Workshops and laboratories run small oil-sealed rotary vane vacuum pumps whose exhaust blows a fine oil mist into the room. They need an exhaust oil mist filter that mounts on the pump's outlet, collects the oil where it can be seen, and can be drained in place. About twice a year a service hand renews the filter element with ordinary hand tools, without taking the filter off the pump. If the element clogs, the pump must still be able to breathe out.

The pump's outlet is a female G1/4 thread (ISO 228) facing upward, at least 13 mm deep, with a flat face at least 20 mm across. Its axis lies 20 mm in from the pump's side. On the other sides the pump's top is flat for 30 mm around it. Beside the pump the space is free down to 220 mm below the outlet face, and that includes room for service. The user's exhaust hose has a 10 mm bore.

| Need | Target or limit |
|---|---|
| Yearly volume | 5,000 |
| Exhaust flow | 6 m³/h peak, about a tenth of that in steady running |
| Exhaust in steady running | no visible mist |
| Back pressure at 6 m³/h, wet element in good order | 0.3 bar at most |
| Clogged element: gas starts to pass it at | 0.3 to 0.5 bar gauge |
| Tight up to | 0.7 bar gauge |
| Gas and oil temperature | up to 70 °C, with traces of water and solvent |
| Oil held before draining | 150 ml or more |
| Mass without oil | 800 g at most |
| Overall size | 135 x 90 x 220 mm at most |
| Works cost, element included | 40 euros at most |

**Design reasoning**

**What the brief comes down to**

Peak flow is 6 m³/h, or 1.67 litres a second. Through a 6.5 mm bore (33 mm²) that is 50 m/s, and one velocity head is 0.5 x 1.2 x 50² = 1,500 Pa, or 0.015 bar. A few such losses leave most of the 0.3 bar to the element, so 33 mm² is my smallest gas passage.

The housing must hold 0.7 bar at 70 °C; I aim for 0.8 bar and 80 °C, to leave a margin. The filter hangs from one threaded port, so mass and overhang matter too.

**1. Hang the bowl beside the pump**

A filter standing straight on the outlet would need a standpipe through its oil bowl, and the bowl could not come off downward for service. I hang the bowl beside the pump and reach the port with an arm. The head is 80 mm square and the port lies 64 mm from the bowl's axis along the arm. That leaves 24 mm from port axis to head, against the pump's 20 mm.

**2. Clamp the arm with a hollow bolt**

A thread fixed to the head would mean turning the whole filter, and the low-hanging bowl would strike the pump. Instead a separate hollow bolt passes through the arm. Gas leaves it by cross holes into a ring chamber, so its final angle does not matter.

- At 10 N m on oily threads it clamps with about 10 / (0.2 x 0.01316) = 3.8 kN.
- Its weakest section, a waist of 11.4 mm with a 6.8 mm bore and one 4 mm cross hole, keeps 47 mm²: 80 MPa in stainless 303.
- The filter with 0.2 litres of oil weighs about 0.91 kg. Taken on the bowl's axis, 67 mm away, it tips the foot with 0.60 N m; the clamp resists with 3,800 x 0.0097 = 37 N m.

**3. Send the gas outward through the element**

Dirty gas enters the tube's bore and leaves through its outside. Merged drops run down the outside and fall into the bowl, while clean gas rises between tube and bowl. With the flow reversed, oil would gather in the bore and need its own drain through the end plate.

The element is a bought glass fibre tube, 61 x 44 x 32 mm. Its outside is 6,100 mm², so the peak face speed is 0.27 m/s and the steady speed a tenth of that.

**4. Give the clogged element its own relief valve**

The simplest bypass lets the whole element lift against a spring. A spring that yields at 0.4 bar over the 62 mm seal holds only 0.04 x 3,019 = 121 N, while squeezing the two end seals properly takes an estimated 500 N. So the element stays fixed, and a small poppet in the plate below it does the relieving.

- The plate meets the end of a 45 mm pillar, which sets the squeeze of each 4 mm seal at 0.6 mm.
- The M6 tie screw that holds it has a slot. On a socket key, 150 N at 80 mm would give 12 N m, and the screw yields at about 8. A hand on a screwdriver gives an estimated 5 N m at most.
- The spring rate is 0.49 N/mm. Fitted 11.5 mm short of its free length, it pulls with 5.7 N.
- On a seal circle of about 13.4 mm (141 mm²) the valve opens at 5.7 / 141 = 0.040 MPa, or 0.40 bar.
- The spring cap's sleeve stops the poppet after 3 mm, at about 0.5 bar. Eight 2.3 mm vents give 33 mm², matching the smallest bore elsewhere.

**5. One head for both gas paths**

The head holds an inlet chamber in the middle and a ring chamber for clean gas around it. An O-ring between the head and the element seat parts them. A duct along the arm joins the bolt to the inlet chamber.

The valve in the plate only leads gas round the element, so with a blocked hose the pump could burst the bowl. A bought blow-off valve therefore stands on the ring chamber's roof and opens to the room. It is ordered to open at 0.75 bar and to pass 6 m³/h at 0.8 bar at most. That flow needs about 8 mm², a fifth of the valve's 7 mm bore.

Milling the head from solid would start with 119.5 x 80 x 34 mm, or 0.88 kg of aluminium, and remove most of it. At 5,000 a year and 40 euros, I die cast it in A380. One slide forms most of the duct, an 8 mm drill finishes it, and a bought cup plug closes the outer end.

**6. A clear bowl for warm oil**

Polycarbonate is clear and tough, but warm oil with solvent can crack it. Glass would need a separate clamp ring and drain fitting. I choose injection moulded PMP, with a wall of 3.2 mm at the mouth and about 3.7 mm near the floor. The 4.5 mm floor sees about 5 MPa at 0.7 bar, taken as simply supported.

Pressure pushes the bowl off the head with 0.07 x 4,730 = 331 N, or 83 N per screw. Each M5 screw is tightened to 0.5 N m, which gives about 0.5 / (0.24 x 0.005) = 420 N on dry threads. That puts 8 MPa under its washer, and two disc springs, set in series, follow the plastic as it creeps.

In service the screws are tightened by angle, with a plain key: crosswise until the flange meets the head, then a third of a turn. By then the O-ring's push, an estimated 85 N per screw, has closed the pair of springs by about 0.1 mm. The third of a turn adds 0.27 mm and brings the load to about 320 N, against the 168 N that pressure and O-ring ask for. Creep uses up that reserve after about 0.18 mm, so the flange's creep at 70 °C must be worked out. The pair lies flat only after 0.5 mm, so 60 degrees are left for a heavy hand. A single spring would be flat after the first 90 degrees, and from there the key would crush the flange.

The drain boss hangs 5 mm below the bowl's underside, so oil runs down into the drain hole.

**Making the pieces**

- Head: die cast, machined on seal faces, bores and threads, then powder coated outside. It needs draft, cored walls and machining stock.
- Bowl: injection moulded with a side slide for the drain, which is then drilled and tapped. The flange corners are cored to even the wall.
- Nozzle: injection moulded PP, parted through its wings, with a core pin from each end.
- Hollow bolt and poppet: turned from stainless 303. The bolt is then cross drilled.
- Element seat, valve plate and spring cap: turned from 6061-T6. The valve's seat and guide are milled in one set-up so that they line up.
- End seals: die cut from nitrile strip.
- Relief spring: coiled from stainless wire.
- Bought: filter tube, blow-off valve, pillar, screws, washers, disc springs, clip, plugs and sealing rings.

**Putting it together, head upside down**

1. Press the duct plug into the head with sealant. Fit the seat's O-ring and the bowl's O-ring.
2. Lay on the element seat and lock it with the pillar, using thread locker, to 2.5 N m.
3. Slide on the tube with its glued end seals.
4. Build the poppet with its O-ring, the spring, cap and clip into the plate and check that the valve lifts and reseats.
5. Fix the plate to the pillar with the M6 tie screw and its sealing washer, to 2 N m.
6. Fit the drain plug and its ring to the bowl, to 1 N m. Fix the bowl with its four screws, each with a washer and two disc springs set cone against cone, crosswise to 0.5 N m.
7. Turn the head upright and fit nozzle, blow-off valve, hollow bolt and their O-rings, then the foot's O-ring. Test for leaks and flow.

For a new element, only the bowl, tie screw and plate come off. The relief valve stays assembled in the plate.

**Check against the brief**

| Target | Verdict |
|---|---|
| 5,000 a year | met: about 20 a working day, from one die, two moulds and turned parts |
| Pump port | met: 12 mm of bolt for 13 mm of port; a foot 19.4 mm across for a face of 20 mm; an arm that reaches some 25 mm over the 30 mm flat; almost 4 mm between head and pump side |
| Room below the outlet | met: the filter reaches 137 mm down, and the bowl drops 60 mm to clear the tie screw, 197 mm of the 220 mm |
| New element with ordinary hand tools | met: a 4 mm key for the bowl, turned by angle, and a short screwdriver, 140 mm long at most, for the tie screw, which has 154 mm free below it, and 144 mm once turned out; whether an element lasts half a year is to be tested |
| 10 mm hose | met: 9.6 mm tip, 11.8 mm barb crests |
| No visible mist | to be tested |
| Back pressure 0.3 bar | to be tested; the narrowest passage, 33 mm², is in the nozzle |
| Relief at 0.3 to 0.5 bar | met by calculation: 0.40 bar, or 0.36 to 0.44 with 10% spring tolerance; pressure at full bypass flow to be tested |
| Tight at 0.7 bar | to be tested, warm; the blow-off valve's maker must confirm that it stays shut up to 0.7 bar |
| 70 °C, oil, water, solvent | not shown: materials are chosen for it, but must be soaked in warm oil with solvent; the warm bowl joint is to be tested |
| 150 ml of oil | met: about 200 ml below the tie screw's head |
| Oil seen, and drained in place | met: clear bowl, and 83 mm free under the drain for a cup |
| 800 g | met: 730 g |
| 135 x 90 x 220 mm | met: 120 x 80 x 198 mm |
| 40 euros | not costed; the cast head, moulded bowl and stock parts serve it, while the blow-off valve adds to it; quotes are still to be had |

**Trade-offs and open points**

- The relief valve in the plate cannot help if the hose is blocked. While it is open, mist passes unfiltered. With a blocked hose the blow-off valve lets the gas into the room. Its opening pressure and its flow are to be tested, and before release the warm bowl must be proved above 0.8 bar, the most that this valve may let build up at 6 m³/h.
- The bowl's flange bends between its four screws and creeps when warm, so the O-ring loses some squeeze there. How much must be worked out; if too much, the flange needs a metal frame below.
- The drain thread runs in plastic, so the plug must be refitted lightly. If a hand on its key can strip the thread, the boss needs a metal insert.
- Full hand force on a spanner would overload the hollow bolt's joint. It needs its stated torque, so mounting the filter takes a torque wrench; a new element does not, as the bolt stays in place.
- A key turned far past its third of a turn still crushes the bowl's flange, so the service sheet must state the angle. It must also show each screw's two disc springs with their wide rims together: nested by mistake, they lie flat after about 100 degrees, and the rest of the turn crushes the flange. This stays open: a metal sleeve in each screw hole must carry the surplus, and isn't in the model yet.
- With its drain boss below the floor, the filter does not stand on a bench.

design.py (build123d, millimetres) builds the pieces and their assembly, and ends with product, the parts list, where each made piece names the folder of its shop programs. Its other words: bodies: what moves as one, the first standing still; joins: how the copies of a body hold; joints: a tree, each at 0 in the pose drawn; holds_by: the pair that keeps a setting, or hand, or load; stops: copies that meet at the end of a range; springs: their two ends; order: each copy with the way it comes from, and how far; show: about six seconds of the product at work; stands: false if it is held, hung or bolted down; mounted: what a wall, door or bench holds; comes_out: pulls right out; hosted: borne by the machine named in part_of; part_of: the larger machine; yearly: how many are made in a year; spec: the ratings, loads, sizes and flows of such a product; fills: oil, gas, sand, potting or vacuum in a vessel, not drawn.

FILE: design.py
"""Exhaust oil mist filter for a small rotary vane vacuum pump."""
from math import radians, tan

from build123d import *


# ISO 228 G1/4 at the pump's outlet, the nozzle, the drain and the blow-off valve
PIPE_D, PIPE_PITCH, PIPE_DRILL = 13.16, 1.337, 11.8
PORT_RING = (13, 1.5)
PORT_RECESS_D = 16.8
THIN_GLAND, THICK_GLAND, BOWL_GLAND = 1.15, 1.55, 1.8  # depths for cords of 1.5, 2 and 2.5
M5, M5_PITCH, M5_DRILL, M5_CLEAR = 5, 0.8, 4.2, 5.5
M6, M6_PITCH, M6_DRILL, M6_CLEAR = 6, 1, 5, 6.6
BREAK = 0.3

# Head: origin on the bowl's axis, in the joint face
SQUARE, CORNER, SIDE_DRAFT, EDGE_R = 80, 5, 1, 1
SIDE_H, BLOCK_H, ARM_H = 22, 27, 28.5
RAMP_FROM, RAMP_TO = 29.5, 31.5
ARM_END, ARM_W, ARM_UNDER = 79.5, 40, 11.5
SCALLOP_X, SCALLOP_W, SCALLOP_H, SCALLOP_DEEP, SCALLOP_R = 22.5, 24, 9, 3.5, 8
BOLT_AT, NOZZLE_AT = (64, -20), (0, -25)
SPOT_D, SPOT_Z = 24, 27.5
NOZZLE_SPOT_D, NOZZLE_Z = 20, BLOCK_H - 0.4  # machined seat under the nozzle's collar
FOOT_D, FOOT_Z = 19.4, 6  # with its draft and coat, it enters the spot face of an ISO 1179-1 G1/4 port, 20 across at least
SCREW_PITCH = 65  # plain screws, tightened to 0.5 N m, at which their disc springs lie flat
WASHER, DISC_SPRING = (5.3, 10, 1), (5.2, 10, 0.5)  # 420 N per screw, 8 MPa on the flange; two springs in series have 0.5 of travel
SPRINGS_EACH = 2  # so that in service a third of a turn, by plain key, sets the load
CORE_DRAFT, CORE_R, ROOT_R, STOCK = 1.5, 1.5, 0.6, 0.5
ROOF_Z, HEAD_WALL = 23.5, 4
POST_D, INLET_D, SOCKET_H = 12, 30, 4
LEAD_STOCK, LEAD_H = 0.1, 18.5  # leads of the tapped holes, which also core out their bosses
OUTLET_IN, OUTLET_OUT = 39, 69  # ring chamber for clean gas
BRIDGE_W, BRIDGE_Z, BRIDGE_TAPER = 17.5, 12, 25
POCKET_IN, POCKET_OUT, POCKET_H, POCKET_RIB, SCREW_BOSS_D = 79.6, 76, 22, 4, 9
DUCT_Y, DUCT_Z, DUCT_D, DUCT_L = -9.5, 18, 8, 73  # drilled through from the arm's end
DUCT_MOUTH, DUCT_LEAD_L, DUCT_RIB, DUCT_BOSS_D = 11.5, 62, 15.5, 18  # its blind cored lead, and the metal round it
BOLT_HOLE, CHAMBER_D, CHAMBER_H, FOOT_RECESS_D = 13.5, 16, 12, 17.1
GROOVE_IN, GROOVE_OUT, SEAT_RECESS_D = 71, 77.6, 35.2
FOOT_RING, SEAT_RING = (14.5, 1.5), (30, 2)
BOWL_RING = (70, 2.5)  # 50 Shore A; stretched on the groove's inner wall, it stays there when the bowl is off
TAP_DEEP, DRILL_DEEP, PORT_TAP_Z, PORT_DRILL_Z = 11.5, 14.5, 9, 6.5
PLUG_D, PLUG_TIGHT, PLUG_L, PLUG_WALL = 12, 0.1, 4.5, 0.75  # cup plug DIN 443, pressed in with sealant
PLUG_X, PLUG_REAM_L, PLUG_DRILL_L = 78.5, 6.5, 7.5

# Bowl: origin under the middle of its floor
BOWL_H, BOWL_FOOT_D, BOWL_TOP_D, BOWL_WALL, FLOOR = 126, 73, 76.5, 3.2, 4.5
FLANGE_T, PAD_T, PAD_W, PAD_CORNER, PAD_GAP = 8, 2, 75.5, 3, 30
FLANGE_LAND_D, FLANGE_POCKET, FLANGE_RIB = 78, 6.5, 2
CORING_AT, CORING_D, CORING_H = (13.5, -37.4), 2.4, 5
DIMPLE_D = 17
DIMPLE_H = 0.5
DRAIN_Z, DRAIN_X, DRAIN_BOSS_D, DRAIN_HOOD_D, DRAIN_L = 7, -34.4, 24, 19.5, 12
DRAIN_TAP_L, DRAIN_DRILL_L, SUMP_L = 15, 17, 21
DRAIN_SEAL, DRAIN_GAP = (13, 19, 1.5), 1.25  # flat ring under the plug's whole flange, at 4 MPa
DRAIN_FLANGE_D, DRAIN_FLANGE_T, DRAIN_KEY = 18, 3, 6  # drain plug DIN 908 G1/4, tightened to 1 N m

# Element
TUBE_D, TUBE_L = 61, 32
TUBE_BORE = 44
SEAL_D, SEAL_T = 62, 4
SEAL_BORE = TUBE_BORE
SQUEEZE = 0.6  # of each end seal, when the plate meets the pillar
DISC_D, SEAT_T, PLATE_T = 60, 11 + SQUEEZE, 4 + SQUEEZE
STEP_D, STEP_H = SEAL_BORE - 0.6, 4.4  # centres the element on seat and plate
SPIGOT_D, SPIGOT_H, HOLLOW_D, WEB_T = INLET_D - 0.2, SOCKET_H - 0.3, 26, 1  # only the seat's disc bears on the head
GAS_HOLES, GAS_HOLE_D, GAS_CIRCLE = 3, 5.5, 19.5
PILLAR_AF, PILLAR_L, PILLAR_THREAD_L = 10, 45, 14  # M6; locked in at 2.5 N m, it keeps the seat on the head
TIE_L, TIE_SEAL = 20, (6, 11, 1)  # M6, tightened to 2 N m

# Relief valve, captive in the plate: 5.7 N on a seal circle of 13.4, so it opens at 0.4 bar and is at its stop at 0.5
VALVE_X, LIFT = 14, 3
MOUTH_D, THROAT_D, THROAT_H = 15, 12, 3  # seat of 90 degrees
VENTS, VENT_D, VENT_CIRCLE = 8, 2.3, 9.5
GUIDE_D, STEM_D, STEM_END = 4, 3.9, 1.5
POPPET_RING, RING_Z, RING_GROOVE_D = (10, 2), 0.4, 10.2  # 50 Shore A
POPPET_D, POPPET_T, LIP_D, LIP_T = 14, 1.5, 11.4, 0.8
WIRE, SPRING_D, COILS, SPRING_FREE, SPRING_L = 0.6, 7.2, 8, 24.5, 13
CAP_D, CAP_T, SLEEVE_D = 9, 1.5, 5.6  # the cap's sleeve guides the spring and ends the lift
CLIP, CLIP_GROOVE_W = (2.3, 6, 0.6), 0.7  # DIN 6799

# Hollow bolt from 3/4 inch hexagon bar, tightened to 10 N m: origin under its collar
HEX_AF, HEX_H, COLLAR_D, COLLAR_H, BOLT_L, BOLT_TURN = 19.05, 6, 18.8, 3, 33.5, 28
NECK_L, WAIST_D, WAIST_TO = 5, 11.4, 21
BOLT_BORE, BOLT_BORE_L, CROSS_D, CROSS_Z = 6.8, 27.5, 4, (-8.5, -14)

# Nozzle for a hose of 10 bore: origin under its collar
BARBS, BARB_PITCH, CREST_D, ROOT_D, NOZZLE_BORE = 4, 7.5, 11.8, 9.6, 7.1
RIM_D, RIM_T, LEDGE_D, LEDGE_H, STEM_H, BARB_BACK = 19, 2.5, 14, 3.5, 10, 0.6
WING_T, WING_H, WING_TURN, FLATS_AF = 2.5, 9.5, -34, 10
NOZZLE_THREAD_L = 15

# Blow-off valve on the ring chamber, for a blocked hose: place and port in the head, then the valve, origin under its hexagon
BLOW_AT, BLOW_Z, BLOW_TAP_Z, BLOW_BOSS_D = (-27, 0), 34, 24.5, 21
BLOW_AF, BLOW_HEX_H, BLOW_BODY_D, BLOW_H, BLOW_THREAD_L, BLOW_BORE = 19, 6, 16, 30, 9, 7

# Places and sizes that follow
BOWL_Z = DRAIN_BOSS_D / 2 - DRAIN_Z
JOINT_Z = BOWL_Z + BOWL_H
TUBE_Z = JOINT_Z - SEAT_T + SQUEEZE - SEAL_T - TUBE_L
PLATE_H = PLATE_T + STEP_H
PLATE_Z = JOINT_Z - WEB_T - PILLAR_L - PLATE_H
RING_LOW, RING_HIGH = RING_Z - POPPET_RING[1] / 2, RING_Z + POPPET_RING[1] / 2
CAP_Z = PLATE_H + SPRING_L
CLIP_TOP = CAP_Z + CAP_T + CLIP[2]
POPPET_LOW, POPPET_TOP = RING_LOW - POPPET_T, CLIP_TOP + STEM_END
SLEEVE_L = SPRING_L - LIFT
NOZZLE_H = STEM_H + BARBS * BARB_PITCH
PINS_MEET = (NOZZLE_H - NOZZLE_THREAD_L) / 2
SCREWS = [(x * SCREW_PITCH / 2, y * SCREW_PITCH / 2) for x, y in ((-1, -1), (1, -1), (1, 1), (-1, 1))]
TAPPED = [*[((x, y, 0), M5, M5_PITCH, M5_DRILL) for x, y in SCREWS], ((0, 0, SOCKET_H), M6, M6_PITCH, M6_DRILL)]

# Turned outlines as (diameter, height), each from its small end
SEAT_TOP = [(SPIGOT_D - 2 * BREAK, SPIGOT_H), (SPIGOT_D, SPIGOT_H - BREAK), (SPIGOT_D, 0), (DISC_D - 2 * BREAK, 0), (DISC_D, -BREAK)]
SEAT_UNDER = [(STEP_D - 1, -SEAT_T - STEP_H), (STEP_D, 1 - SEAT_T - STEP_H), (STEP_D, -SEAT_T), (DISC_D - 2 * BREAK, -SEAT_T), (DISC_D, BREAK - SEAT_T)]
PLATE_TOP = [(STEP_D - 1, PLATE_H), (STEP_D, PLATE_H - 1), (STEP_D, PLATE_T), (DISC_D - 2 * BREAK, PLATE_T), (DISC_D, PLATE_T - BREAK)]
PLATE_UNDER = [(DISC_D - 2 * BREAK, 0), (DISC_D, BREAK)]
BOLT_SHANK = [(WAIST_D, -BOLT_L), (PIPE_D, 1 - BOLT_L), (PIPE_D, -WAIST_TO), (WAIST_D, 1.5 - WAIST_TO), (WAIST_D, -NECK_L - 1),
              (PIPE_D, -NECK_L), (PIPE_D, 0), (COLLAR_D, 0), (COLLAR_D, COLLAR_H)]
POPPET = [(STEM_D - 2 * BREAK, POPPET_TOP), (STEM_D, POPPET_TOP - BREAK), (STEM_D, RING_HIGH + LIP_T), (LIP_D - 2 * BREAK, RING_HIGH + LIP_T),
          (LIP_D, RING_HIGH + LIP_T - BREAK), (LIP_D, RING_LOW), (POPPET_D - 2 * BREAK, RING_LOW), (POPPET_D, RING_LOW - BREAK)]
CAP = [(SLEEVE_D - BREAK, -SLEEVE_L), (SLEEVE_D, BREAK - SLEEVE_L), (SLEEVE_D, 0), (CAP_D, 0)]

DRAIN_FACE = Plane((DRAIN_X, 0, DRAIN_Z), x_dir=(0, 1, 0), z_dir=(1, 0, 0))
DUCT_FACE = Plane((ARM_END, DUCT_Y, DUCT_Z), z_dir=(1, 0, 0))
UP = (Align.CENTER, Align.CENTER, Align.MIN)
DOWN = (Align.CENTER, Align.CENTER, Align.MAX)


def lean(height, angle=CORE_DRAFT):
    return height * tan(radians(angle))


def half_section(points):
    """The face to revolve, from (diameter, height) pairs."""
    with BuildSketch(Plane.XZ) as section:
        with BuildLine():
            Polyline([(d / 2, z) for d, z in points], close=True)
        make_face()
    return section.sketch


def cut_square(width, corner):
    with BuildSketch() as square:
        Rectangle(width, width)
        chamfer(square.vertices(), corner)
        fillet(square.vertices(), EDGE_R)
    return square.sketch


def corner_pockets(inner, rib, radius, land):
    """Eight pockets between the seal ring and the screw bosses; one ends a land short of the scallop"""
    with BuildSketch() as pockets:
        Rectangle(POCKET_OUT, SCREW_PITCH - 6)
        Rectangle(SCREW_PITCH - 6, POCKET_OUT)
        Circle(inner / 2, mode=Mode.SUBTRACT)
        with Locations(*SCREWS):
            Circle(SCREW_BOSS_D / 2, mode=Mode.SUBTRACT)
        for turn in (45, -45):
            Rectangle(2 * SQUARE, rib, rotation=turn, mode=Mode.SUBTRACT)
        with Locations((0, SCALLOP_DEEP + land - SQUARE / 2)):
            Rectangle(SQUARE, SQUARE, align=(Align.MIN, Align.MAX), mode=Mode.SUBTRACT)
        offset(amount=-radius, kind=Kind.INTERSECTION)
        offset(amount=radius)
    return pockets.sketch


def arch(plane, width, height, angle, radius):
    """A drafted section with rounded shoulders, its crown on the plane's origin."""
    with BuildSketch(plane) as section:
        Trapezoid(width + 2 * lean(height, angle), height, 90 - angle, align=(Align.CENTER, Align.MAX))
        fillet(section.vertices().group_by(Axis.Y)[-1], radius)
    return section.sketch


def ring_chamber(inner, outer):
    """A room that the die leaves in the head's underside"""
    slope = lean(ROOF_Z + STOCK)
    with BuildPart() as room:
        with BuildSketch(Plane.XZ) as section:
            Polygon((inner / 2, -STOCK), (outer / 2, -STOCK), (outer / 2 - slope, ROOF_Z), (inner / 2 + slope, ROOF_Z), align=None)
            fillet(section.vertices().group_by(Axis.Y)[-1], CORE_R)
        revolve(axis=Axis.Z)
    return room.part


def outlet_chamber():
    """Crossed by the bridge under the nozzle and the rib round the duct"""
    rib = Plane((0, DUCT_Y, DUCT_Z - DUCT_RIB / 2), x_dir=(0, -1, 0), z_dir=(1, 0, 0))
    chamber = ring_chamber(OUTLET_IN, OUTLET_OUT)
    with BuildPart() as crossings:
        with BuildSketch(Plane((*NOZZLE_AT, BRIDGE_Z))) as bridge:
            side = BRIDGE_W / 2
            knee = lean(side, BRIDGE_TAPER / 2)
            tip = knee + lean(side, 90 - BRIDGE_TAPER)
            Polygon((-side, BRIDGE_W), (-side, -knee), (0, -tip), (side, -knee), (side, BRIDGE_W), align=None)
            fillet(bridge.vertices().group_by(Axis.Y)[1], side)
        extrude(amount=BLOCK_H - BRIDGE_Z)
        draft(crossings.faces().filter_by(Plane.XY, reverse=True), Plane.XY.offset(BRIDGE_Z), -CORE_DRAFT)
        fillet(crossings.edges().group_by(Axis.Z)[0], CORE_R)
        extrude(arch(rib, DUCT_RIB - 1, DUCT_RIB, CORE_DRAFT, DUCT_RIB / 2 - 1), SQUARE / 2)
    with BuildPart() as room:
        add(chamber)
        add(crossings.part, mode=Mode.SUBTRACT)
        fillet(new_edges(chamber, crossings.part, combined=room.part), ROOT_R)
    return room.part


def duct_boss():
    """Runs under the arm, and rises through its end bevel to wall the plug in"""
    with BuildPart(DUCT_FACE) as boss:
        Cylinder(DUCT_BOSS_D / 2, 2 * ARM_END - SQUARE)
    return boss.part


def duct_lead():
    with BuildPart(DUCT_FACE) as lead:
        Cone(DUCT_MOUTH / 2 - lean(DUCT_LEAD_L), DUCT_MOUTH / 2, DUCT_LEAD_L, align=DOWN)
    return lead.part


def head_outline():
    """Block and arm, bevelled all round."""
    half, back = SQUARE / 2, ARM_W - SQUARE / 2
    with BuildPart() as head:
        with BuildSketch(Plane.XY.offset(-STOCK)) as plan:
            Polygon((-half, -half), (ARM_END, -half), (ARM_END, back), (half, back), (half, half), (-half, half), align=None)
            chamfer([v for v in plan.vertices() if v.X < 0 or v.Y > back + 1], CORNER)
        extrude(amount=ARM_H + STOCK)
        draft(head.faces().filter_by(Plane.XY, reverse=True), Plane.XY, SIDE_DRAFT)
        boss = head.part & duct_boss()
        chamfer(head.edges().group_by(Axis.Z)[-1], ARM_H - SIDE_H)
        # The block's top lies a step below the arm's
        with BuildSketch(Plane.XZ):
            Polygon((-half, BLOCK_H), (RAMP_FROM, BLOCK_H), (RAMP_TO, ARM_H), (-half, ARM_H), align=None)
        extrude(amount=half, both=True, mode=Mode.SUBTRACT)
        fillet(head.edges().filter_by(lambda e: e.center().Z > 0), EDGE_R)
        add(boss)
    return head.part


def head_casting():
    """The head as cast, with stock on its joint face, post and foot."""
    half = SQUARE / 2
    # Room under the arm, less the boss round the duct
    with BuildPart() as room:
        with BuildSketch(Plane.XZ) as under:
            Polygon((half, -STOCK), (ARM_END + 1, -STOCK), (ARM_END + 1, ARM_UNDER), (half + lean(ARM_UNDER), ARM_UNDER), align=None)
            fillet(under.vertices().group_by(Axis.Y)[-1].sort_by(Axis.X)[0], EDGE_R)
        extrude(amount=SQUARE, both=True)
        add(duct_boss(), mode=Mode.SUBTRACT)
    with BuildPart() as head:
        add(head_outline())
        add(room.part, mode=Mode.SUBTRACT)
        # Scallop in the front
        with BuildSketch(Plane.XY.offset(-STOCK)):
            with Locations((SCALLOP_X, SCALLOP_DEEP - half)):
                RectangleRounded(SCALLOP_W, SCALLOP_W, SCALLOP_R, align=(Align.CENTER, Align.MAX))
        extrude(amount=SCALLOP_H + STOCK, taper=CORE_DRAFT, mode=Mode.SUBTRACT)
        # Pocket in the arm
        with BuildSketch(Plane.XY.offset(ARM_UNDER)) as pocket:
            with Locations((half + 2, HEAD_WALL - half)):
                Rectangle(ARM_END - HEAD_WALL - half - 2, half - HEAD_WALL + DUCT_Y - DUCT_RIB / 2, align=Align.MIN)
            with Locations(BOLT_AT):
                Circle(CHAMBER_D / 2 + HEAD_WALL, mode=Mode.SUBTRACT)
            add(pocket.faces().sort_by(SortBy.AREA)[-1], mode=Mode.REPLACE)
            fillet(pocket.vertices(), CORE_R)
        extrude(amount=ROOF_Z - ARM_UNDER, taper=CORE_DRAFT, mode=Mode.SUBTRACT)
        fillet(head.edges(Select.LAST).group_by(Axis.Z)[-1], EDGE_R)
        # Foot that stands on the pump
        with Locations((*BOLT_AT, FOOT_Z - STOCK)):
            Cone(FOOT_D / 2, FOOT_D / 2 + lean(ARM_UNDER), ARM_UNDER, align=UP)
        fillet(head.edges(Select.LAST).filter_by(GeomType.CIRCLE).group_by(Axis.Z)[-1], ROOT_R)
        # Boss for the blow-off valve, rooted in the roof
        with Locations((*BLOW_AT, SIDE_H)):
            rise = BLOW_Z + STOCK - SIDE_H
            Cone(BLOW_BOSS_D / 2 + lean(rise), BLOW_BOSS_D / 2, rise, align=UP)
        # Inlet chamber round the post
        add([ring_chamber(POST_D, INLET_D - 2 * STOCK), outlet_chamber()], mode=Mode.SUBTRACT)
        with Locations((0, 0, SOCKET_H - STOCK)):
            Cylinder(POST_D, SOCKET_H, align=DOWN, mode=Mode.SUBTRACT)
        # Corner pockets
        with BuildSketch(Plane.XY.offset(-STOCK)):
            add(corner_pockets(POCKET_IN, POCKET_RIB, 1.3, CORE_R))
        extrude(amount=POCKET_H, taper=CORE_DRAFT, mode=Mode.SUBTRACT)
        fillet(head.edges(Select.LAST).group_by(Axis.Z)[-1], ROOT_R)
        for (x, y, z), _, _, drill in TAPPED:
            with Locations((x, y, z - STOCK)):
                Cone(drill / 2 - LEAD_STOCK, drill / 2 - LEAD_STOCK - lean(LEAD_H), LEAD_H, align=UP, mode=Mode.SUBTRACT)
        add(duct_lead(), mode=Mode.SUBTRACT)
    return head.part


def make_head():
    with BuildPart() as head:
        add(head_casting())
        split(bisect_by=Plane.XY)
        # Groove for the bowl's O-ring
        with BuildSketch():
            Circle(GROOVE_OUT / 2)
            Circle(GROOVE_IN / 2, mode=Mode.SUBTRACT)
        extrude(amount=BOWL_GLAND, mode=Mode.SUBTRACT)
        # Socket for the element seat
        Cylinder(INLET_D / 2, SOCKET_H, align=UP, mode=Mode.SUBTRACT)
        Cylinder(SEAT_RECESS_D / 2, THICK_GLAND, align=UP, mode=Mode.SUBTRACT)
        # Tapped holes for the bowl screws and the pillar
        for at, d, _, drill in TAPPED:
            with Locations(at):
                Cylinder(d / 2, TAP_DEEP, align=UP, mode=Mode.SUBTRACT)
                Cylinder(drill / 2, DRILL_DEEP, align=UP, mode=Mode.SUBTRACT)
        # Foot face, O-ring recess and ring chamber round the bolt
        with Locations((*BOLT_AT, FOOT_Z)):
            Cylinder(SPOT_D / 2, FOOT_Z, align=DOWN, mode=Mode.SUBTRACT)
            Cylinder(FOOT_RECESS_D / 2, THIN_GLAND, align=UP, mode=Mode.SUBTRACT)
        with Locations((*BOLT_AT, ROOF_Z)):
            Cylinder(CHAMBER_D / 2, CHAMBER_H, align=DOWN, mode=Mode.SUBTRACT)
        # Spot face for the bolt's collar
        with Locations((*BOLT_AT, SPOT_Z)):
            Cylinder(SPOT_D / 2, ARM_H, align=UP, mode=Mode.SUBTRACT)
            CounterBoreHole(BOLT_HOLE / 2, PORT_RECESS_D / 2, THIN_GLAND, SPOT_Z - FOOT_Z)
        # Outlet port, G1/4
        with Locations((*NOZZLE_AT, NOZZLE_Z)):
            Cylinder(NOZZLE_SPOT_D / 2, ARM_H, align=UP, mode=Mode.SUBTRACT)
            CounterBoreHole(PIPE_D / 2, PORT_RECESS_D / 2, THIN_GLAND, NOZZLE_Z - PORT_TAP_Z)
            Hole(PIPE_DRILL / 2, NOZZLE_Z - PORT_DRILL_Z)
        # Port of the blow-off valve, G1/4, through the ring chamber's roof
        with Locations((*BLOW_AT, BLOW_Z)):
            Cylinder(SPOT_D / 2, ARM_H, align=UP, mode=Mode.SUBTRACT)
            CounterBoreHole(PIPE_D / 2, PORT_RECESS_D / 2, THIN_GLAND, BLOW_Z - BLOW_TAP_Z)
            Hole(PIPE_DRILL / 2, BLOW_Z - ROOF_Z + 1)
        # Duct along the arm, past the bolt's ring chamber into the inlet chamber, and the reamed seat of its plug
        with Locations(DUCT_FACE):
            Hole(DUCT_D / 2, DUCT_L)
            CounterBoreHole(PIPE_DRILL / 2, PLUG_D / 2, PLUG_REAM_L, PLUG_DRILL_L)
        with Locations(DUCT_FACE.offset(-DUCT_L)):
            Cone(0, DUCT_D / 2, lean(DUCT_D / 2, 20), align=DOWN, mode=Mode.SUBTRACT)
    return head.part


def bowl_moulding():
    """The bowl without its drain hole."""
    mouth, top = BOWL_TOP_D / 2 - BOWL_WALL, Plane((0, 0, BOWL_H), z_dir=(0, 0, -1))
    with BuildPart() as room:
        with Locations((0, 0, FLOOR)):
            Cone(mouth - lean(BOWL_H, SIDE_DRAFT), mouth, BOWL_H - FLOOR, align=UP)
        fillet(room.edges().sort_by(Axis.Z)[0], CORE_R)
        with Locations((0, 0, FLOOR)):
            Cone(DIMPLE_D / 2, DIMPLE_D / 2 - DIMPLE_H, DIMPLE_H, align=UP, mode=Mode.SUBTRACT)
        # Pad behind the drain's seal face, and hood over its thread
        for d, length in ((DRAIN_BOSS_D + 2 * BOWL_WALL, BOWL_WALL), (DRAIN_HOOD_D, DRAIN_L)):
            with BuildPart(mode=Mode.SUBTRACT) as hood:
                extrude(arch(Plane.YZ.offset(DRAIN_X).shift_origin((DRAIN_X, 0, DRAIN_Z + d / 2)), d, d, SIDE_DRAFT, d / 2 - 0.5), length)
                draft(hood.faces().sort_by(Axis.X)[-1], Plane.XY.offset(DRAIN_Z), SIDE_DRAFT)
    with BuildPart() as bowl:
        Cone(BOWL_FOOT_D / 2, BOWL_TOP_D / 2, BOWL_H, align=UP)
        fillet(bowl.edges().sort_by(Axis.Z)[0], CORE_R)
        # Flange, and the pads under its corners
        with BuildSketch(top):
            add(cut_square(SQUARE, CORNER))
        extrude(amount=FLANGE_T, taper=SIDE_DRAFT)
        with BuildSketch(top):
            add(cut_square(PAD_W, PAD_CORNER))
            for turn in (0, 90):
                Rectangle(SQUARE, PAD_GAP, rotation=turn, mode=Mode.SUBTRACT)
        extrude(amount=FLANGE_T + PAD_T, taper=SIDE_DRAFT)
        with BuildSketch(top):
            add(corner_pockets(FLANGE_LAND_D, FLANGE_RIB, 0.8, 0.5))
            mirror(about=Plane.YZ, mode=Mode.REPLACE)
        extrude(amount=FLANGE_POCKET, taper=SIDE_DRAFT, mode=Mode.SUBTRACT)
        fillet(bowl.edges(Select.LAST).group_by(Axis.Z)[0], ROOT_R)
        # Under the scallop the flange is cored from below, so that nothing runs in
        with Locations((*CORING_AT, BOWL_H - FLANGE_T)):
            Cone(CORING_D / 2, CORING_D / 2 - lean(CORING_H), CORING_H, align=UP, mode=Mode.SUBTRACT)
        with Locations(*[(x, y, BOWL_H) for x, y in SCREWS]):
            Cone(M5_CLEAR / 2, M5_CLEAR / 2 + 0.1, FLANGE_T + PAD_T, align=DOWN, mode=Mode.SUBTRACT)
        # The drain boss hangs below the floor, so that the bowl runs dry; its face is sunk into the wall
        with BuildPart(DRAIN_FACE) as boss:
            Cylinder(DRAIN_BOSS_D / 2, BOWL_WALL, align=UP)
            with Locations((0, 0, BOWL_WALL)):
                Cone(DRAIN_BOSS_D / 2, DRAIN_HOOD_D / 2, SUMP_L - BOWL_WALL, align=UP)  # tapered for an even wall
            fillet(boss.edges().sort_by(Axis.X)[-1], 4)
        with Locations(DRAIN_FACE):
            Cone(DRAIN_BOSS_D / 2, DRAIN_BOSS_D / 2 - 0.5, BOWL_WALL, align=DOWN, mode=Mode.SUBTRACT)
        add(room.part, mode=Mode.SUBTRACT)
        # Dimple round the gate
        Cone(DIMPLE_D / 2, DIMPLE_D / 2 - DIMPLE_H, DIMPLE_H, align=UP, mode=Mode.SUBTRACT)
    return bowl.part


def make_bowl():
    with BuildPart() as bowl:
        add(bowl_moulding())
        # Drain port, G1/4
        with Locations(DRAIN_FACE):
            Cylinder(PIPE_D / 2, DRAIN_TAP_L, align=UP, mode=Mode.SUBTRACT)
            Cylinder(PIPE_DRILL / 2, DRAIN_DRILL_L, align=UP, mode=Mode.SUBTRACT)
    return bowl.part


def nozzle_bore():
    """Two tapers that meet half way"""
    waist = NOZZLE_BORE - 2 * lean(NOZZLE_H - PINS_MEET, 0.6)
    with BuildPart() as bore:
        revolve(half_section([(0, -NOZZLE_THREAD_L), (NOZZLE_BORE + 1, -NOZZLE_THREAD_L), (waist, PINS_MEET), (NOZZLE_BORE, NOZZLE_H), (0, NOZZLE_H)]), Axis.Z)
    return bore.part


def make_nozzle():
    barbs = [point for k in range(1, BARBS) for point in ((ROOT_D, STEM_H + k * BARB_PITCH), (CREST_D, STEM_H + k * BARB_PITCH + BARB_BACK))]
    with BuildPart() as nozzle:
        # Stepped collar, its faces sloped for draft, then stem and barbs
        revolve(half_section([(0, 0), (RIM_D, 0), (RIM_D, RIM_T - 0.5), (RIM_D - 0.8, RIM_T - 0.2), (LEDGE_D, RIM_T), (LEDGE_D, LEDGE_H - 0.2),
                              (CREST_D, LEDGE_H), (CREST_D, STEM_H + BARB_BACK), *barbs, (ROOT_D, NOZZLE_H), (0, NOZZLE_H)]), Axis.Z)
        # G1/4 thread
        Cylinder(PIPE_D / 2, NOZZLE_THREAD_L, align=DOWN)
        chamfer(nozzle.edges().sort_by(Axis.Z)[0], 1)
        # Flats on the stem, and wings to turn it by hand
        for side in (1, -1):
            with BuildSketch(Plane((0, side * RIM_D / 2, (LEDGE_H + STEM_H) / 2), x_dir=(1, 0, 0), z_dir=(0, -side, 0))):
                Rectangle(CREST_D, STEM_H - LEDGE_H)
            extrude(amount=(RIM_D - FLATS_AF) / 2, taper=SIDE_DRAFT, mode=Mode.SUBTRACT)
        with BuildPart() as wings:
            Box(RIM_D - 0.4, WING_T, WING_H, align=UP)
            fillet(wings.edges().filter_by(lambda e: e.center().Z > 0), EDGE_R)
        add(nozzle_bore(), mode=Mode.SUBTRACT)
    return nozzle.part


def make_hollow_bolt():
    top = COLLAR_H + HEX_H
    with BuildPart() as bolt:
        with BuildSketch(Plane.XY.offset(COLLAR_H)):
            RegularPolygon(HEX_AF / 2, 6, major_radius=False)
        extrude(amount=HEX_H)
        # Corners chamfered at 30 degrees, above and below
        revolve(half_section([(0, COLLAR_H), (COLLAR_D, COLLAR_H), (COLLAR_D + 4, COLLAR_H + lean(2, 30)),
                              (COLLAR_D + 4, top - lean(2, 30)), (COLLAR_D, top), (0, top)]), Axis.Z, mode=Mode.INTERSECT)
        # Collar and waisted shank, with the G1/4 thread for the pump's outlet
        revolve(half_section([(0, -BOLT_L), *BOLT_SHANK, (0, COLLAR_H)]), Axis.Z)
        # Blind bore and two staggered cross holes
        with Locations((0, 0, BOLT_BORE_L - BOLT_L)):
            Cylinder(BOLT_BORE / 2, BOLT_BORE_L, align=DOWN, mode=Mode.SUBTRACT)
            Cone(BOLT_BORE / 2, 0, lean(BOLT_BORE / 2, 20), align=UP, mode=Mode.SUBTRACT)
        with Locations(Location((0, 0, CROSS_Z[0]), (90, 0, 0)), Location((0, 0, CROSS_Z[1]), (0, 90, 0))):
            Cylinder(CROSS_D / 2, PIPE_D, mode=Mode.SUBTRACT)
    return bolt.part


def make_element_seat():
    with BuildPart() as seat:
        revolve(half_section([(0, SPIGOT_H), *SEAT_TOP, *SEAT_UNDER[::-1], (0, -SEAT_T - STEP_H)]), Axis.Z)
        # Gas passes through a ring of holes into the hollow below
        with Locations((0, 0, -WEB_T)):
            Cylinder(HOLLOW_D / 2, SEAT_T + STEP_H, align=DOWN, mode=Mode.SUBTRACT)
        Hole(M6_CLEAR / 2)
        with PolarLocations(GAS_CIRCLE / 2, GAS_HOLES):
            Hole(GAS_HOLE_D / 2)
    return seat.part


def make_valve_plate():
    with BuildPart() as plate:
        revolve(half_section([(0, PLATE_H), *PLATE_TOP, *PLATE_UNDER[::-1], (0, 0)]), Axis.Z)
        Hole(M6_CLEAR / 2)
        # Seat, guide and vents of the relief valve
        with Locations(Plane((VALVE_X, 0, 0), z_dir=(0, 0, -1))):
            Hole(THROAT_D / 2, THROAT_H)
            Cone(THROAT_D / 2, MOUTH_D / 2, (MOUTH_D - THROAT_D) / 2, align=DOWN, mode=Mode.SUBTRACT)
            Hole(GUIDE_D / 2)
            with PolarLocations(VENT_CIRCLE / 2, VENTS):
                Hole(VENT_D / 2)
    return plate.part


def make_poppet():
    with BuildPart() as poppet:
        revolve(half_section([(0, POPPET_TOP), *POPPET, (POPPET_D, POPPET_LOW), (0, POPPET_LOW)]), Axis.Z)
        # Grooves for the O-ring and the clip
        with Locations((0, 0, RING_LOW)):
            add(ring(RING_GROOVE_D, POPPET_D, POPPET_RING[1]), mode=Mode.SUBTRACT)
        with Locations((0, 0, CLIP_TOP - CLIP_GROOVE_W)):
            add(ring(CLIP[0], POPPET_D, CLIP_GROOVE_W), mode=Mode.SUBTRACT)
    return poppet.part


def make_spring_cap():
    with BuildPart() as cap:
        revolve(half_section([(0, -SLEEVE_L), *CAP, (CAP_D, CAP_T), (0, CAP_T)]), Axis.Z)
        Hole(GUIDE_D / 2)
    return cap.part


def make_clip():
    groove, outside, thickness = CLIP
    with BuildPart() as clip:
        add(ring(*CLIP))
        Box(outside, 0.85 * groove, thickness, align=(Align.MIN, Align.CENTER, Align.MIN), mode=Mode.SUBTRACT)
    return clip.part


def make_pillar():
    with BuildPart() as pillar:
        with BuildSketch():
            RegularPolygon(PILLAR_AF / 2, 6, major_radius=False)
        extrude(amount=-PILLAR_L)
        Cylinder(M6 / 2, PILLAR_THREAD_L, align=UP)
        with Locations((0, 0, -PILLAR_L)):
            Cylinder(M6 / 2, PILLAR_THREAD_L, align=UP, mode=Mode.SUBTRACT)
    return pillar.part


def make_duct_plug():
    with BuildPart() as plug:
        Cylinder((PLUG_D + PLUG_TIGHT) / 2, PLUG_L, align=DOWN)
        fillet(plug.edges().sort_by(Axis.Z)[0], EDGE_R)
        offset(amount=-PLUG_WALL, openings=plug.faces().sort_by(Axis.Z)[-1])
    return plug.part


def ring(bore, outside, height):
    with BuildPart() as tube:
        with BuildSketch():
            Circle(outside / 2)
            Circle(bore / 2, mode=Mode.SUBTRACT)
        extrude(amount=height)
    return tube.part


def make_end_seal():
    return ring(SEAL_BORE, SEAL_D, SEAL_T)


def make_filter_tube():
    return ring(TUBE_BORE, TUBE_D, TUBE_L)


def make_relief_spring():
    return ring(SPRING_D - 2 * WIRE, SPRING_D, SPRING_L)


def make_o_ring(bore, cord):
    with BuildPart() as o_ring:
        Torus((bore + cord) / 2, cord / 2)
    return o_ring.part


def socket_screw(d, length, head_d, head_h, key, socket):
    with BuildPart() as screw:
        Cylinder(head_d / 2, head_h, align=UP)
        fillet(screw.edges().sort_by(Axis.Z)[-1], 0.6)
        Cylinder(d / 2, length, align=DOWN)
        chamfer(screw.edges().sort_by(Axis.Z)[0], 0.6)
        with BuildSketch(Plane.XY.offset(head_h)):
            RegularPolygon(key / 2, 6, major_radius=False)
        extrude(amount=-socket, mode=Mode.SUBTRACT)
        with Locations((0, 0, head_h)):
            Cone(0, 0.68 * key, 0.4 * key, align=DOWN, mode=Mode.SUBTRACT)
    return screw.part


def make_bowl_screw():
    return socket_screw(M5, length=20, head_d=8.5, head_h=5, key=4, socket=2.75)


def make_tie_screw():
    """Slotted, so that only a screwdriver turns it"""
    head_d, head_h, slot = 10, 3.9, 1.6
    with BuildPart() as screw:
        Cylinder(head_d / 2, head_h, align=UP)
        Cylinder(M6 / 2, TIE_L, align=DOWN)
        chamfer(screw.edges().sort_by(Axis.Z)[0], 0.6)
        with Locations((0, 0, head_h)):
            Box(head_d + 2, slot, slot, align=DOWN, mode=Mode.SUBTRACT)
    return screw.part


def make_drain_plug():
    return socket_screw(PIPE_D, DRAIN_L, DRAIN_FLANGE_D, DRAIN_FLANGE_T, DRAIN_KEY, 7)


def make_blow_off_valve():
    """The bought valve in outline, shut"""
    with BuildPart() as valve:
        with BuildSketch():
            RegularPolygon(BLOW_AF / 2, 6, major_radius=False)
        extrude(amount=BLOW_HEX_H)
        Cylinder(BLOW_BODY_D / 2, BLOW_H, align=UP)
        Cylinder(PIPE_D / 2, BLOW_THREAD_L, align=DOWN)
        with Locations((0, 0, -BLOW_THREAD_L)):
            Cylinder(BLOW_BORE / 2, BLOW_THREAD_L + 2, align=UP, mode=Mode.SUBTRACT)
    return valve.part


if __name__ == "__main__":
    end_seal, port_ring, bowl_screw = make_end_seal(), make_o_ring(*PORT_RING), make_bowl_screw()
    washer, disc_spring = ring(*WASHER), ring(*DISC_SPRING)
    pads = JOINT_Z - FLANGE_T - PAD_T
    assembly = Compound(children=[
        Location((0, 0, JOINT_Z)) * make_head(),  # Head-1
        Location((PLUG_X, DUCT_Y, JOINT_Z + DUCT_Z), (0, 90, 0)) * make_duct_plug(),  # Duct plug-1
        Location((0, 0, JOINT_Z + THICK_GLAND / 2)) * make_o_ring(*SEAT_RING),  # Seat O-ring-1
        Location((0, 0, JOINT_Z)) * make_element_seat(),  # Element seat-1
        Location((0, 0, JOINT_Z - WEB_T)) * make_pillar(),  # Pillar-1
        Location((0, 0, TUBE_Z + TUBE_L)) * end_seal,  # End seal-1
        Location((0, 0, TUBE_Z)) * make_filter_tube(),  # Filter element-1
        Location((0, 0, TUBE_Z - SEAL_T)) * end_seal,  # End seal-2
        Location((0, 0, PLATE_Z)) * make_valve_plate(),  # Valve plate-1
        Location((VALVE_X, 0, PLATE_Z)) * make_poppet(),  # Poppet-1
        Location((VALVE_X, 0, PLATE_Z + RING_Z)) * make_o_ring(*POPPET_RING),  # Poppet O-ring-1
        Location((VALVE_X, 0, PLATE_Z + PLATE_H)) * make_relief_spring(),  # Relief spring-1
        Location((VALVE_X, 0, PLATE_Z + CAP_Z)) * make_spring_cap(),  # Spring cap-1
        Location((VALVE_X, 0, PLATE_Z + CAP_Z + CAP_T)) * make_clip(),  # Clip-1
        Location((0, 0, PLATE_Z - TIE_SEAL[2])) * ring(*TIE_SEAL),  # Tie seal-1
        Location((0, 0, PLATE_Z - TIE_SEAL[2]), (180, 0, 0)) * make_tie_screw(),  # Tie screw-1
        Location((0, 0, JOINT_Z + BOWL_GLAND / 2)) * make_o_ring(*BOWL_RING),  # Bowl O-ring-1
        Location((0, 0, BOWL_Z)) * make_bowl(),  # Bowl-1
        *[Location((x, y, pads), (180, 0, 0)) * washer for x, y in SCREWS],  # Washer
        *[Location((x, y, pads - WASHER[2] - k * DISC_SPRING[2]), (180, 0, 0)) * disc_spring for x, y in SCREWS for k in range(SPRINGS_EACH)],  # Disc spring
        *[Location((x, y, pads - WASHER[2] - SPRINGS_EACH * DISC_SPRING[2]), (180, 0, 0)) * bowl_screw for x, y in SCREWS],  # Bowl screw
        Location((DRAIN_X, 0, BOWL_Z + DRAIN_Z), (0, -90, 0)) * ring(*DRAIN_SEAL),  # Drain seal-1
        Location((DRAIN_X - DRAIN_GAP, 0, BOWL_Z + DRAIN_Z), (0, -90, 0)) * make_drain_plug(),  # Drain plug-1
        Location((*NOZZLE_AT, JOINT_Z + NOZZLE_Z - THIN_GLAND / 2)) * port_ring,  # Port O-ring-1
        Location((*NOZZLE_AT, JOINT_Z + NOZZLE_Z), (0, 0, WING_TURN)) * make_nozzle(),  # Nozzle-1
        Location((*BOLT_AT, JOINT_Z + SPOT_Z - THIN_GLAND / 2)) * port_ring,  # Port O-ring-2
        Location((*BOLT_AT, JOINT_Z + SPOT_Z), (0, 0, BOLT_TURN)) * make_hollow_bolt(),  # Hollow bolt-1
        Location((*BLOW_AT, JOINT_Z + BLOW_Z - THIN_GLAND / 2)) * port_ring,  # Port O-ring-3
        Location((*BLOW_AT, JOINT_Z + BLOW_Z)) * make_blow_off_valve(),  # Blow-off valve-1
        Location((*BOLT_AT, JOINT_Z + FOOT_Z + THIN_GLAND / 2)) * make_o_ring(*FOOT_RING),  # Foot O-ring-1
    ])


def thread(male, d, pitch, start, end):
    return {"male": male, "d": d, "pitch": pitch, "from": list(start), "to": list(end)}


def bought_ring(size):
    return {"bought": "ORING {:g}x{:g}".format(*size), "material": "rubber NBR", "finish": "black rubber"}


NOZZLE_THREAD = thread(True, PIPE_D, PIPE_PITCH, (0, 0, 0), (0, 0, -NOZZLE_THREAD_L))
DRAIN_OUT, BOLT_OUT = 11 * 360, 9 * 360
ABOVE, BELOW = [0, 0, 1], [0, 0, -1]

product = {
    "name": "Exhaust oil mist filter",
    "yearly": 5000,
    "part_of": "rotary vane vacuum pump",
    "stands": False,
    "mounted": ["Head-1"],  # the hollow bolt clamps its foot on the pump
    "pieces": {
        # The head's coat is a textured powder, masked from chambers, seats and threads
        "Head": {"folder": "head", "material": "aluminium A380", "finish": "#3a7fd5 paint", "threads": [
            *[thread(False, d, pitch, (x, y, z), (x, y, z + TAP_DEEP)) for (x, y, z), d, pitch, _ in TAPPED],
            thread(False, PIPE_D, PIPE_PITCH, (*NOZZLE_AT, NOZZLE_Z - THIN_GLAND), (*NOZZLE_AT, BRIDGE_Z)),
            thread(False, PIPE_D, PIPE_PITCH, (*BLOW_AT, BLOW_Z - THIN_GLAND), (*BLOW_AT, BLOW_TAP_Z))]},
        "Bowl": {"folder": "bowl", "material": "PMP", "finish": "clear", "threads": [
            thread(False, PIPE_D, PIPE_PITCH, (DRAIN_X, 0, DRAIN_Z), (DRAIN_X + DRAIN_L, 0, DRAIN_Z))]},
        "Nozzle": {"folder": "nozzle", "material": "PP", "finish": "black plastic", "threads": [NOZZLE_THREAD]},
        "Hollow bolt": {"folder": "hollow_bolt", "material": "stainless steel 303", "finish": "stainless steel",
                        "threads": [thread(True, PIPE_D, PIPE_PITCH, (0, 0, -WAIST_TO), (0, 0, -BOLT_L))]},
        "Element seat": {"folder": "element_seat", "material": "aluminium 6061-T6", "finish": "aluminium"},
        "Valve plate": {"folder": "valve_plate", "material": "aluminium 6061-T6", "finish": "aluminium"},
        "Poppet": {"folder": "poppet", "material": "stainless steel 303", "finish": "stainless steel"},
        "Spring cap": {"folder": "spring_cap", "material": "aluminium 6061-T6", "finish": "aluminium"},
        "End seal": {"folder": "end_seal", "material": "rubber NBR", "finish": "black rubber"},  # 40 Shore A
        "Relief spring": {"folder": "relief_spring", "material": "stainless steel 304", "finish": "stainless steel"},
        "Filter element": {"bought": f"porous coalescing filter medium, resin-bonded fibre, {TUBE_D} x {TUBE_BORE} x {TUBE_L}",
                           "material": "bonded glass fibre", "finish": "#7d2410 plastic", "grams": 12},
        "Drain plug": {"bought": "screw plug DIN 908 G1/4, zinc plated", "material": "steel", "finish": "zinc steel",
                       "grams": 17, "threads": [thread(True, PIPE_D, PIPE_PITCH, (0, 0, 0), (0, 0, -DRAIN_L))]},
        "Duct plug": {"bought": f"cup plug DIN 443, {PLUG_D} across", "material": "stainless steel 304", "finish": "stainless steel", "grams": 1.4},
        "Bowl screw": {"bought": "ISO4762 M5x20", "material": "stainless steel 304", "finish": "stainless steel"},
        "Washer": {"bought": "ISO7089 M5", "material": "stainless steel 304", "finish": "stainless steel"},
        "Disc spring": {"bought": "disc spring washer DIN 2093 A10", "material": "stainless spring steel 301", "finish": "stainless steel", "grams": 0.2},
        "Pillar": {"bought": f"hexagon spacer M6, male and female, {PILLAR_L} long", "material": "stainless steel 303", "finish": "stainless steel",
                   "grams": 31, "threads": [thread(True, M6, M6_PITCH, (0, 0, 0), (0, 0, PILLAR_THREAD_L)),
                                            thread(False, M6, M6_PITCH, (0, 0, -PILLAR_L), (0, 0, PILLAR_THREAD_L - PILLAR_L))]},
        "Tie screw": {"bought": f"slotted cheese head screw ISO 1207 M6x{TIE_L}, A2-70", "material": "stainless steel 304", "finish": "stainless steel",
                      "grams": 6, "threads": [thread(True, M6, M6_PITCH, (0, 0, 0), (0, 0, -TIE_L))]},
        "Blow-off valve": {"bought": f"relief valve G1/4 to the open air, {BLOW_BORE} bore, opens at 0.75 bar, passes 6 m3/h at 0.8 bar at most",
                           "material": "nickel-plated brass", "finish": "stainless steel", "grams": 45,
                           "threads": [thread(True, PIPE_D, PIPE_PITCH, (0, 0, 0), (0, 0, -BLOW_THREAD_L))]},
        "Tie seal": {"bought": "self-centring bonded sealing washer M6, stainless with NBR lip", "material": "stainless steel 304",
                     "finish": "stainless steel", "grams": 0.4},
        "Clip": {"bought": f"DIN6799 {CLIP[0]}", "material": "stainless spring steel 301", "finish": "stainless steel"},
        "Drain seal": {"bought": "flat sealing ring G1/4, polyurethane of 90 Shore A, {:g} x {:g} x {:g}".format(*DRAIN_SEAL),
                       "material": "rubber PU", "finish": "#d5d9de plastic", "grams": 0.3},
        "Port O-ring": bought_ring(PORT_RING),
        "Foot O-ring": bought_ring(FOOT_RING),
        "Bowl O-ring": bought_ring(BOWL_RING),
        "Seat O-ring": bought_ring(SEAT_RING),
        "Poppet O-ring": bought_ring(POPPET_RING),
    },
    "bodies": {"housing": ["Head-1"], "valve": ["Poppet-1", "Poppet O-ring-1", "Spring cap-1", "Clip-1"],
               "plug": ["Drain plug-1"], "bolt": ["Hollow bolt-1"]},
    # One O-ring is stretched into its groove, the other squeezed into its recess
    "joins": [["Bowl O-ring-1", "Head-1", "press"], ["Foot O-ring-1", "Head-1", "press"], ["Duct plug-1", "Head-1", "press"],
              ["End seal-1", "Filter element-1", "glue"], ["End seal-2", "Filter element-1", "glue"],
              ["Pillar-1", "Head-1", "glue"]],  # screwed in with anaerobic thread locker
    "joints": [
        {"name": "relief", "type": "slide", "on": "housing", "moves": "valve", "at": [VALVE_X, 0, PLATE_Z + (THROAT_H + PLATE_H) / 2],
         "axis": BELOW, "range": [0, LIFT], "holds_by": "load"},  # gas opens it, the spring shuts it
        # The plug's thread lets go after 8 turns and the bolt's after 9; then they are drawn out
        {"name": "drain", "type": "screw", "on": "housing", "moves": "plug", "at": [DRAIN_X, 0, BOWL_Z + DRAIN_Z],
         "axis": [-1, 0, 0], "pitch": PIPE_PITCH, "range": [0, DRAIN_OUT], "comes_out": True},
        {"name": "mount", "type": "screw", "on": "housing", "moves": "bolt", "at": [*BOLT_AT, JOINT_Z + FOOT_Z],
         "axis": ABOVE, "pitch": PIPE_PITCH, "range": [0, BOLT_OUT], "hosted": True, "comes_out": True},
    ],
    "stops": [{"joint": "relief", "at": 0, "between": ["Poppet O-ring-1", "Valve plate-1"]},
              {"joint": "relief", "at": LIFT, "between": ["Spring cap-1", "Valve plate-1"]},
              {"joint": "drain", "at": 0, "between": ["Drain plug-1", "Drain seal-1"]},
              {"joint": "mount", "at": 0, "between": ["Hollow bolt-1", "Head-1"]}],
    "springs": [{"copy": "Relief spring-1", "from": ["housing", [VALVE_X, 0, PLATE_Z + PLATE_H]], "to": ["valve", [VALVE_X, 0, PLATE_Z + CAP_Z]]}],
    # For a new element only bowl, tie screw and plate come off; the relief valve stays in the plate, as set
    "order": [
        {"put": ["Head-1"]},
        {"put": ["Duct plug-1"], "from": [1, 0, 0], "travel": 15},
        {"put": ["Seat O-ring-1", "Bowl O-ring-1"], "from": BELOW, "travel": 10},
        {"put": ["Element seat-1"], "from": BELOW, "travel": 15},
        {"put": ["Pillar-1"], "from": BELOW, "travel": 35},
        {"group": "cartridge", "steps": [
            {"put": ["Filter element-1"]},
            {"put": ["End seal-1"], "from": ABOVE, "travel": 10},
            {"put": ["End seal-2"], "from": BELOW, "travel": 10}]},
        {"put": ["@cartridge"], "from": BELOW, "travel": 45},
        {"group": "poppet", "steps": [
            {"put": ["Poppet-1"]},
            {"put": ["Poppet O-ring-1"], "from": ABOVE, "travel": 30}]},
        {"group": "valve", "steps": [
            {"put": ["Valve plate-1"]},
            {"put": ["@poppet"], "from": BELOW, "travel": 30},
            {"put": ["Relief spring-1"], "from": ABOVE, "travel": 20},
            {"put": ["Spring cap-1"], "from": ABOVE, "travel": 20},
            {"put": ["Clip-1"], "from": [-1, 0, 0], "travel": 10}]},
        {"put": ["@valve"], "from": BELOW, "travel": 30},
        {"put": ["Tie seal-1"], "from": BELOW, "travel": 10},
        {"put": ["Tie screw-1"], "from": BELOW, "travel": 25},
        {"group": "sump", "steps": [
            {"put": ["Bowl-1"]},
            {"put": ["Drain seal-1"], "from": [-1, 0, 0], "travel": 10},
            {"put": ["Drain plug-1"], "from": [-1, 0, 0], "travel": 20}]},
        {"put": ["@sump"], "from": BELOW, "travel": 70},
        {"put": [f"Washer-{k}" for k in range(1, 5)], "from": BELOW, "travel": 125},
        {"put": [f"Disc spring-{k}" for k in range(1, 9, 2)], "from": BELOW, "travel": 125},  # next to the washers
        {"put": [f"Disc spring-{k}" for k in range(2, 9, 2)], "from": BELOW, "travel": 125},
        {"put": [f"Bowl screw-{k}" for k in range(1, 5)], "from": BELOW, "travel": 145},
        {"put": ["Port O-ring-1", "Port O-ring-2", "Port O-ring-3"], "from": ABOVE, "travel": 10},
        {"put": ["Nozzle-1"], "from": ABOVE, "travel": 20},
        {"put": ["Blow-off valve-1"], "from": ABOVE, "travel": 20},
        {"put": ["Hollow bolt-1"], "from": ABOVE, "travel": 45},
        {"put": ["Foot O-ring-1"], "from": BELOW, "travel": 20},
    ],
    "show": [{"move": {"relief": LIFT}, "seconds": 1}, {"move": {"relief": 0}, "seconds": 1},
             {"move": {"drain": DRAIN_OUT}, "seconds": 2}, {"move": {"drain": 0}, "seconds": 2}],
    "fills": [{"in": "Bowl-1", "of": "mineral oil", "litres": 0.2}],  # the most that gathers before it is drained
    "spec": {
        "size": [120, 80, 198],
        "grams": 730,  # without oil
        "bar": 0.8,
        "range_c": [0, 80],  # gas and oil of a warm pump; the room up to 45
        "meets": ["air", "water vapour", "mineral oil"],
        "wetted": ["Head-1", "Bowl-1", "Nozzle-1", "Hollow bolt-1", "Element seat-1", "Valve plate-1", "Tie screw-1", "Filter element-1",
                   "End seal-1", "End seal-2", "Pillar-1", "Tie seal-1", "Poppet-1", "Relief spring-1", "Spring cap-1", "Clip-1",
                   "Drain plug-1", "Drain seal-1", "Duct plug-1", "Port O-ring-1", "Port O-ring-2", "Foot O-ring-1", "Bowl O-ring-1",
                   "Blow-off valve-1", "Port O-ring-3",
                   "Seat O-ring-1", "Poppet O-ring-1"],
        "mates": [["Hollow bolt-1", "G1/4"], ["Head-1", "flat foot with O-ring", [*BOLT_AT, JOINT_Z + FOOT_Z], BELOW], ["Nozzle-1", "hose barb 10"]],
        "loads": [{"in": "Bowl-1", "bar": 0.8}],
        "work": [{"drive": "relief", "by": "fluid", "out": "relief", "travel": LIFT}],
        "flows": [
            {"of": "air with oil mist", "bar": 0.8, "bore": 6.5,
             "in": [*BOLT_AT, JOINT_Z + SPOT_Z - BOLT_L + 2], "out": [*NOZZLE_AT, JOINT_Z + NOZZLE_Z + NOZZLE_H - 2]},
            {"of": "air with oil mist", "bar": 0.5, "open": {"relief": LIFT}, "shut": {"relief": 0},
             "in": [VALVE_X + VENT_CIRCLE / 2, 0, PLATE_Z + PLATE_H - 2], "out": [VALVE_X, 0, PLATE_Z + POPPET_LOW - LIFT - 2]},
            {"of": "mineral oil", "bar": 0.8, "bore": 6, "open": {"drain": DRAIN_OUT}, "shut": {"drain": 0},
             "in": [DRAIN_X + DRAIN_TAP_L, 0, BOWL_Z + DRAIN_Z], "out": [DRAIN_X + 1, 0, BOWL_Z + DRAIN_Z]},
        ],
    },
}
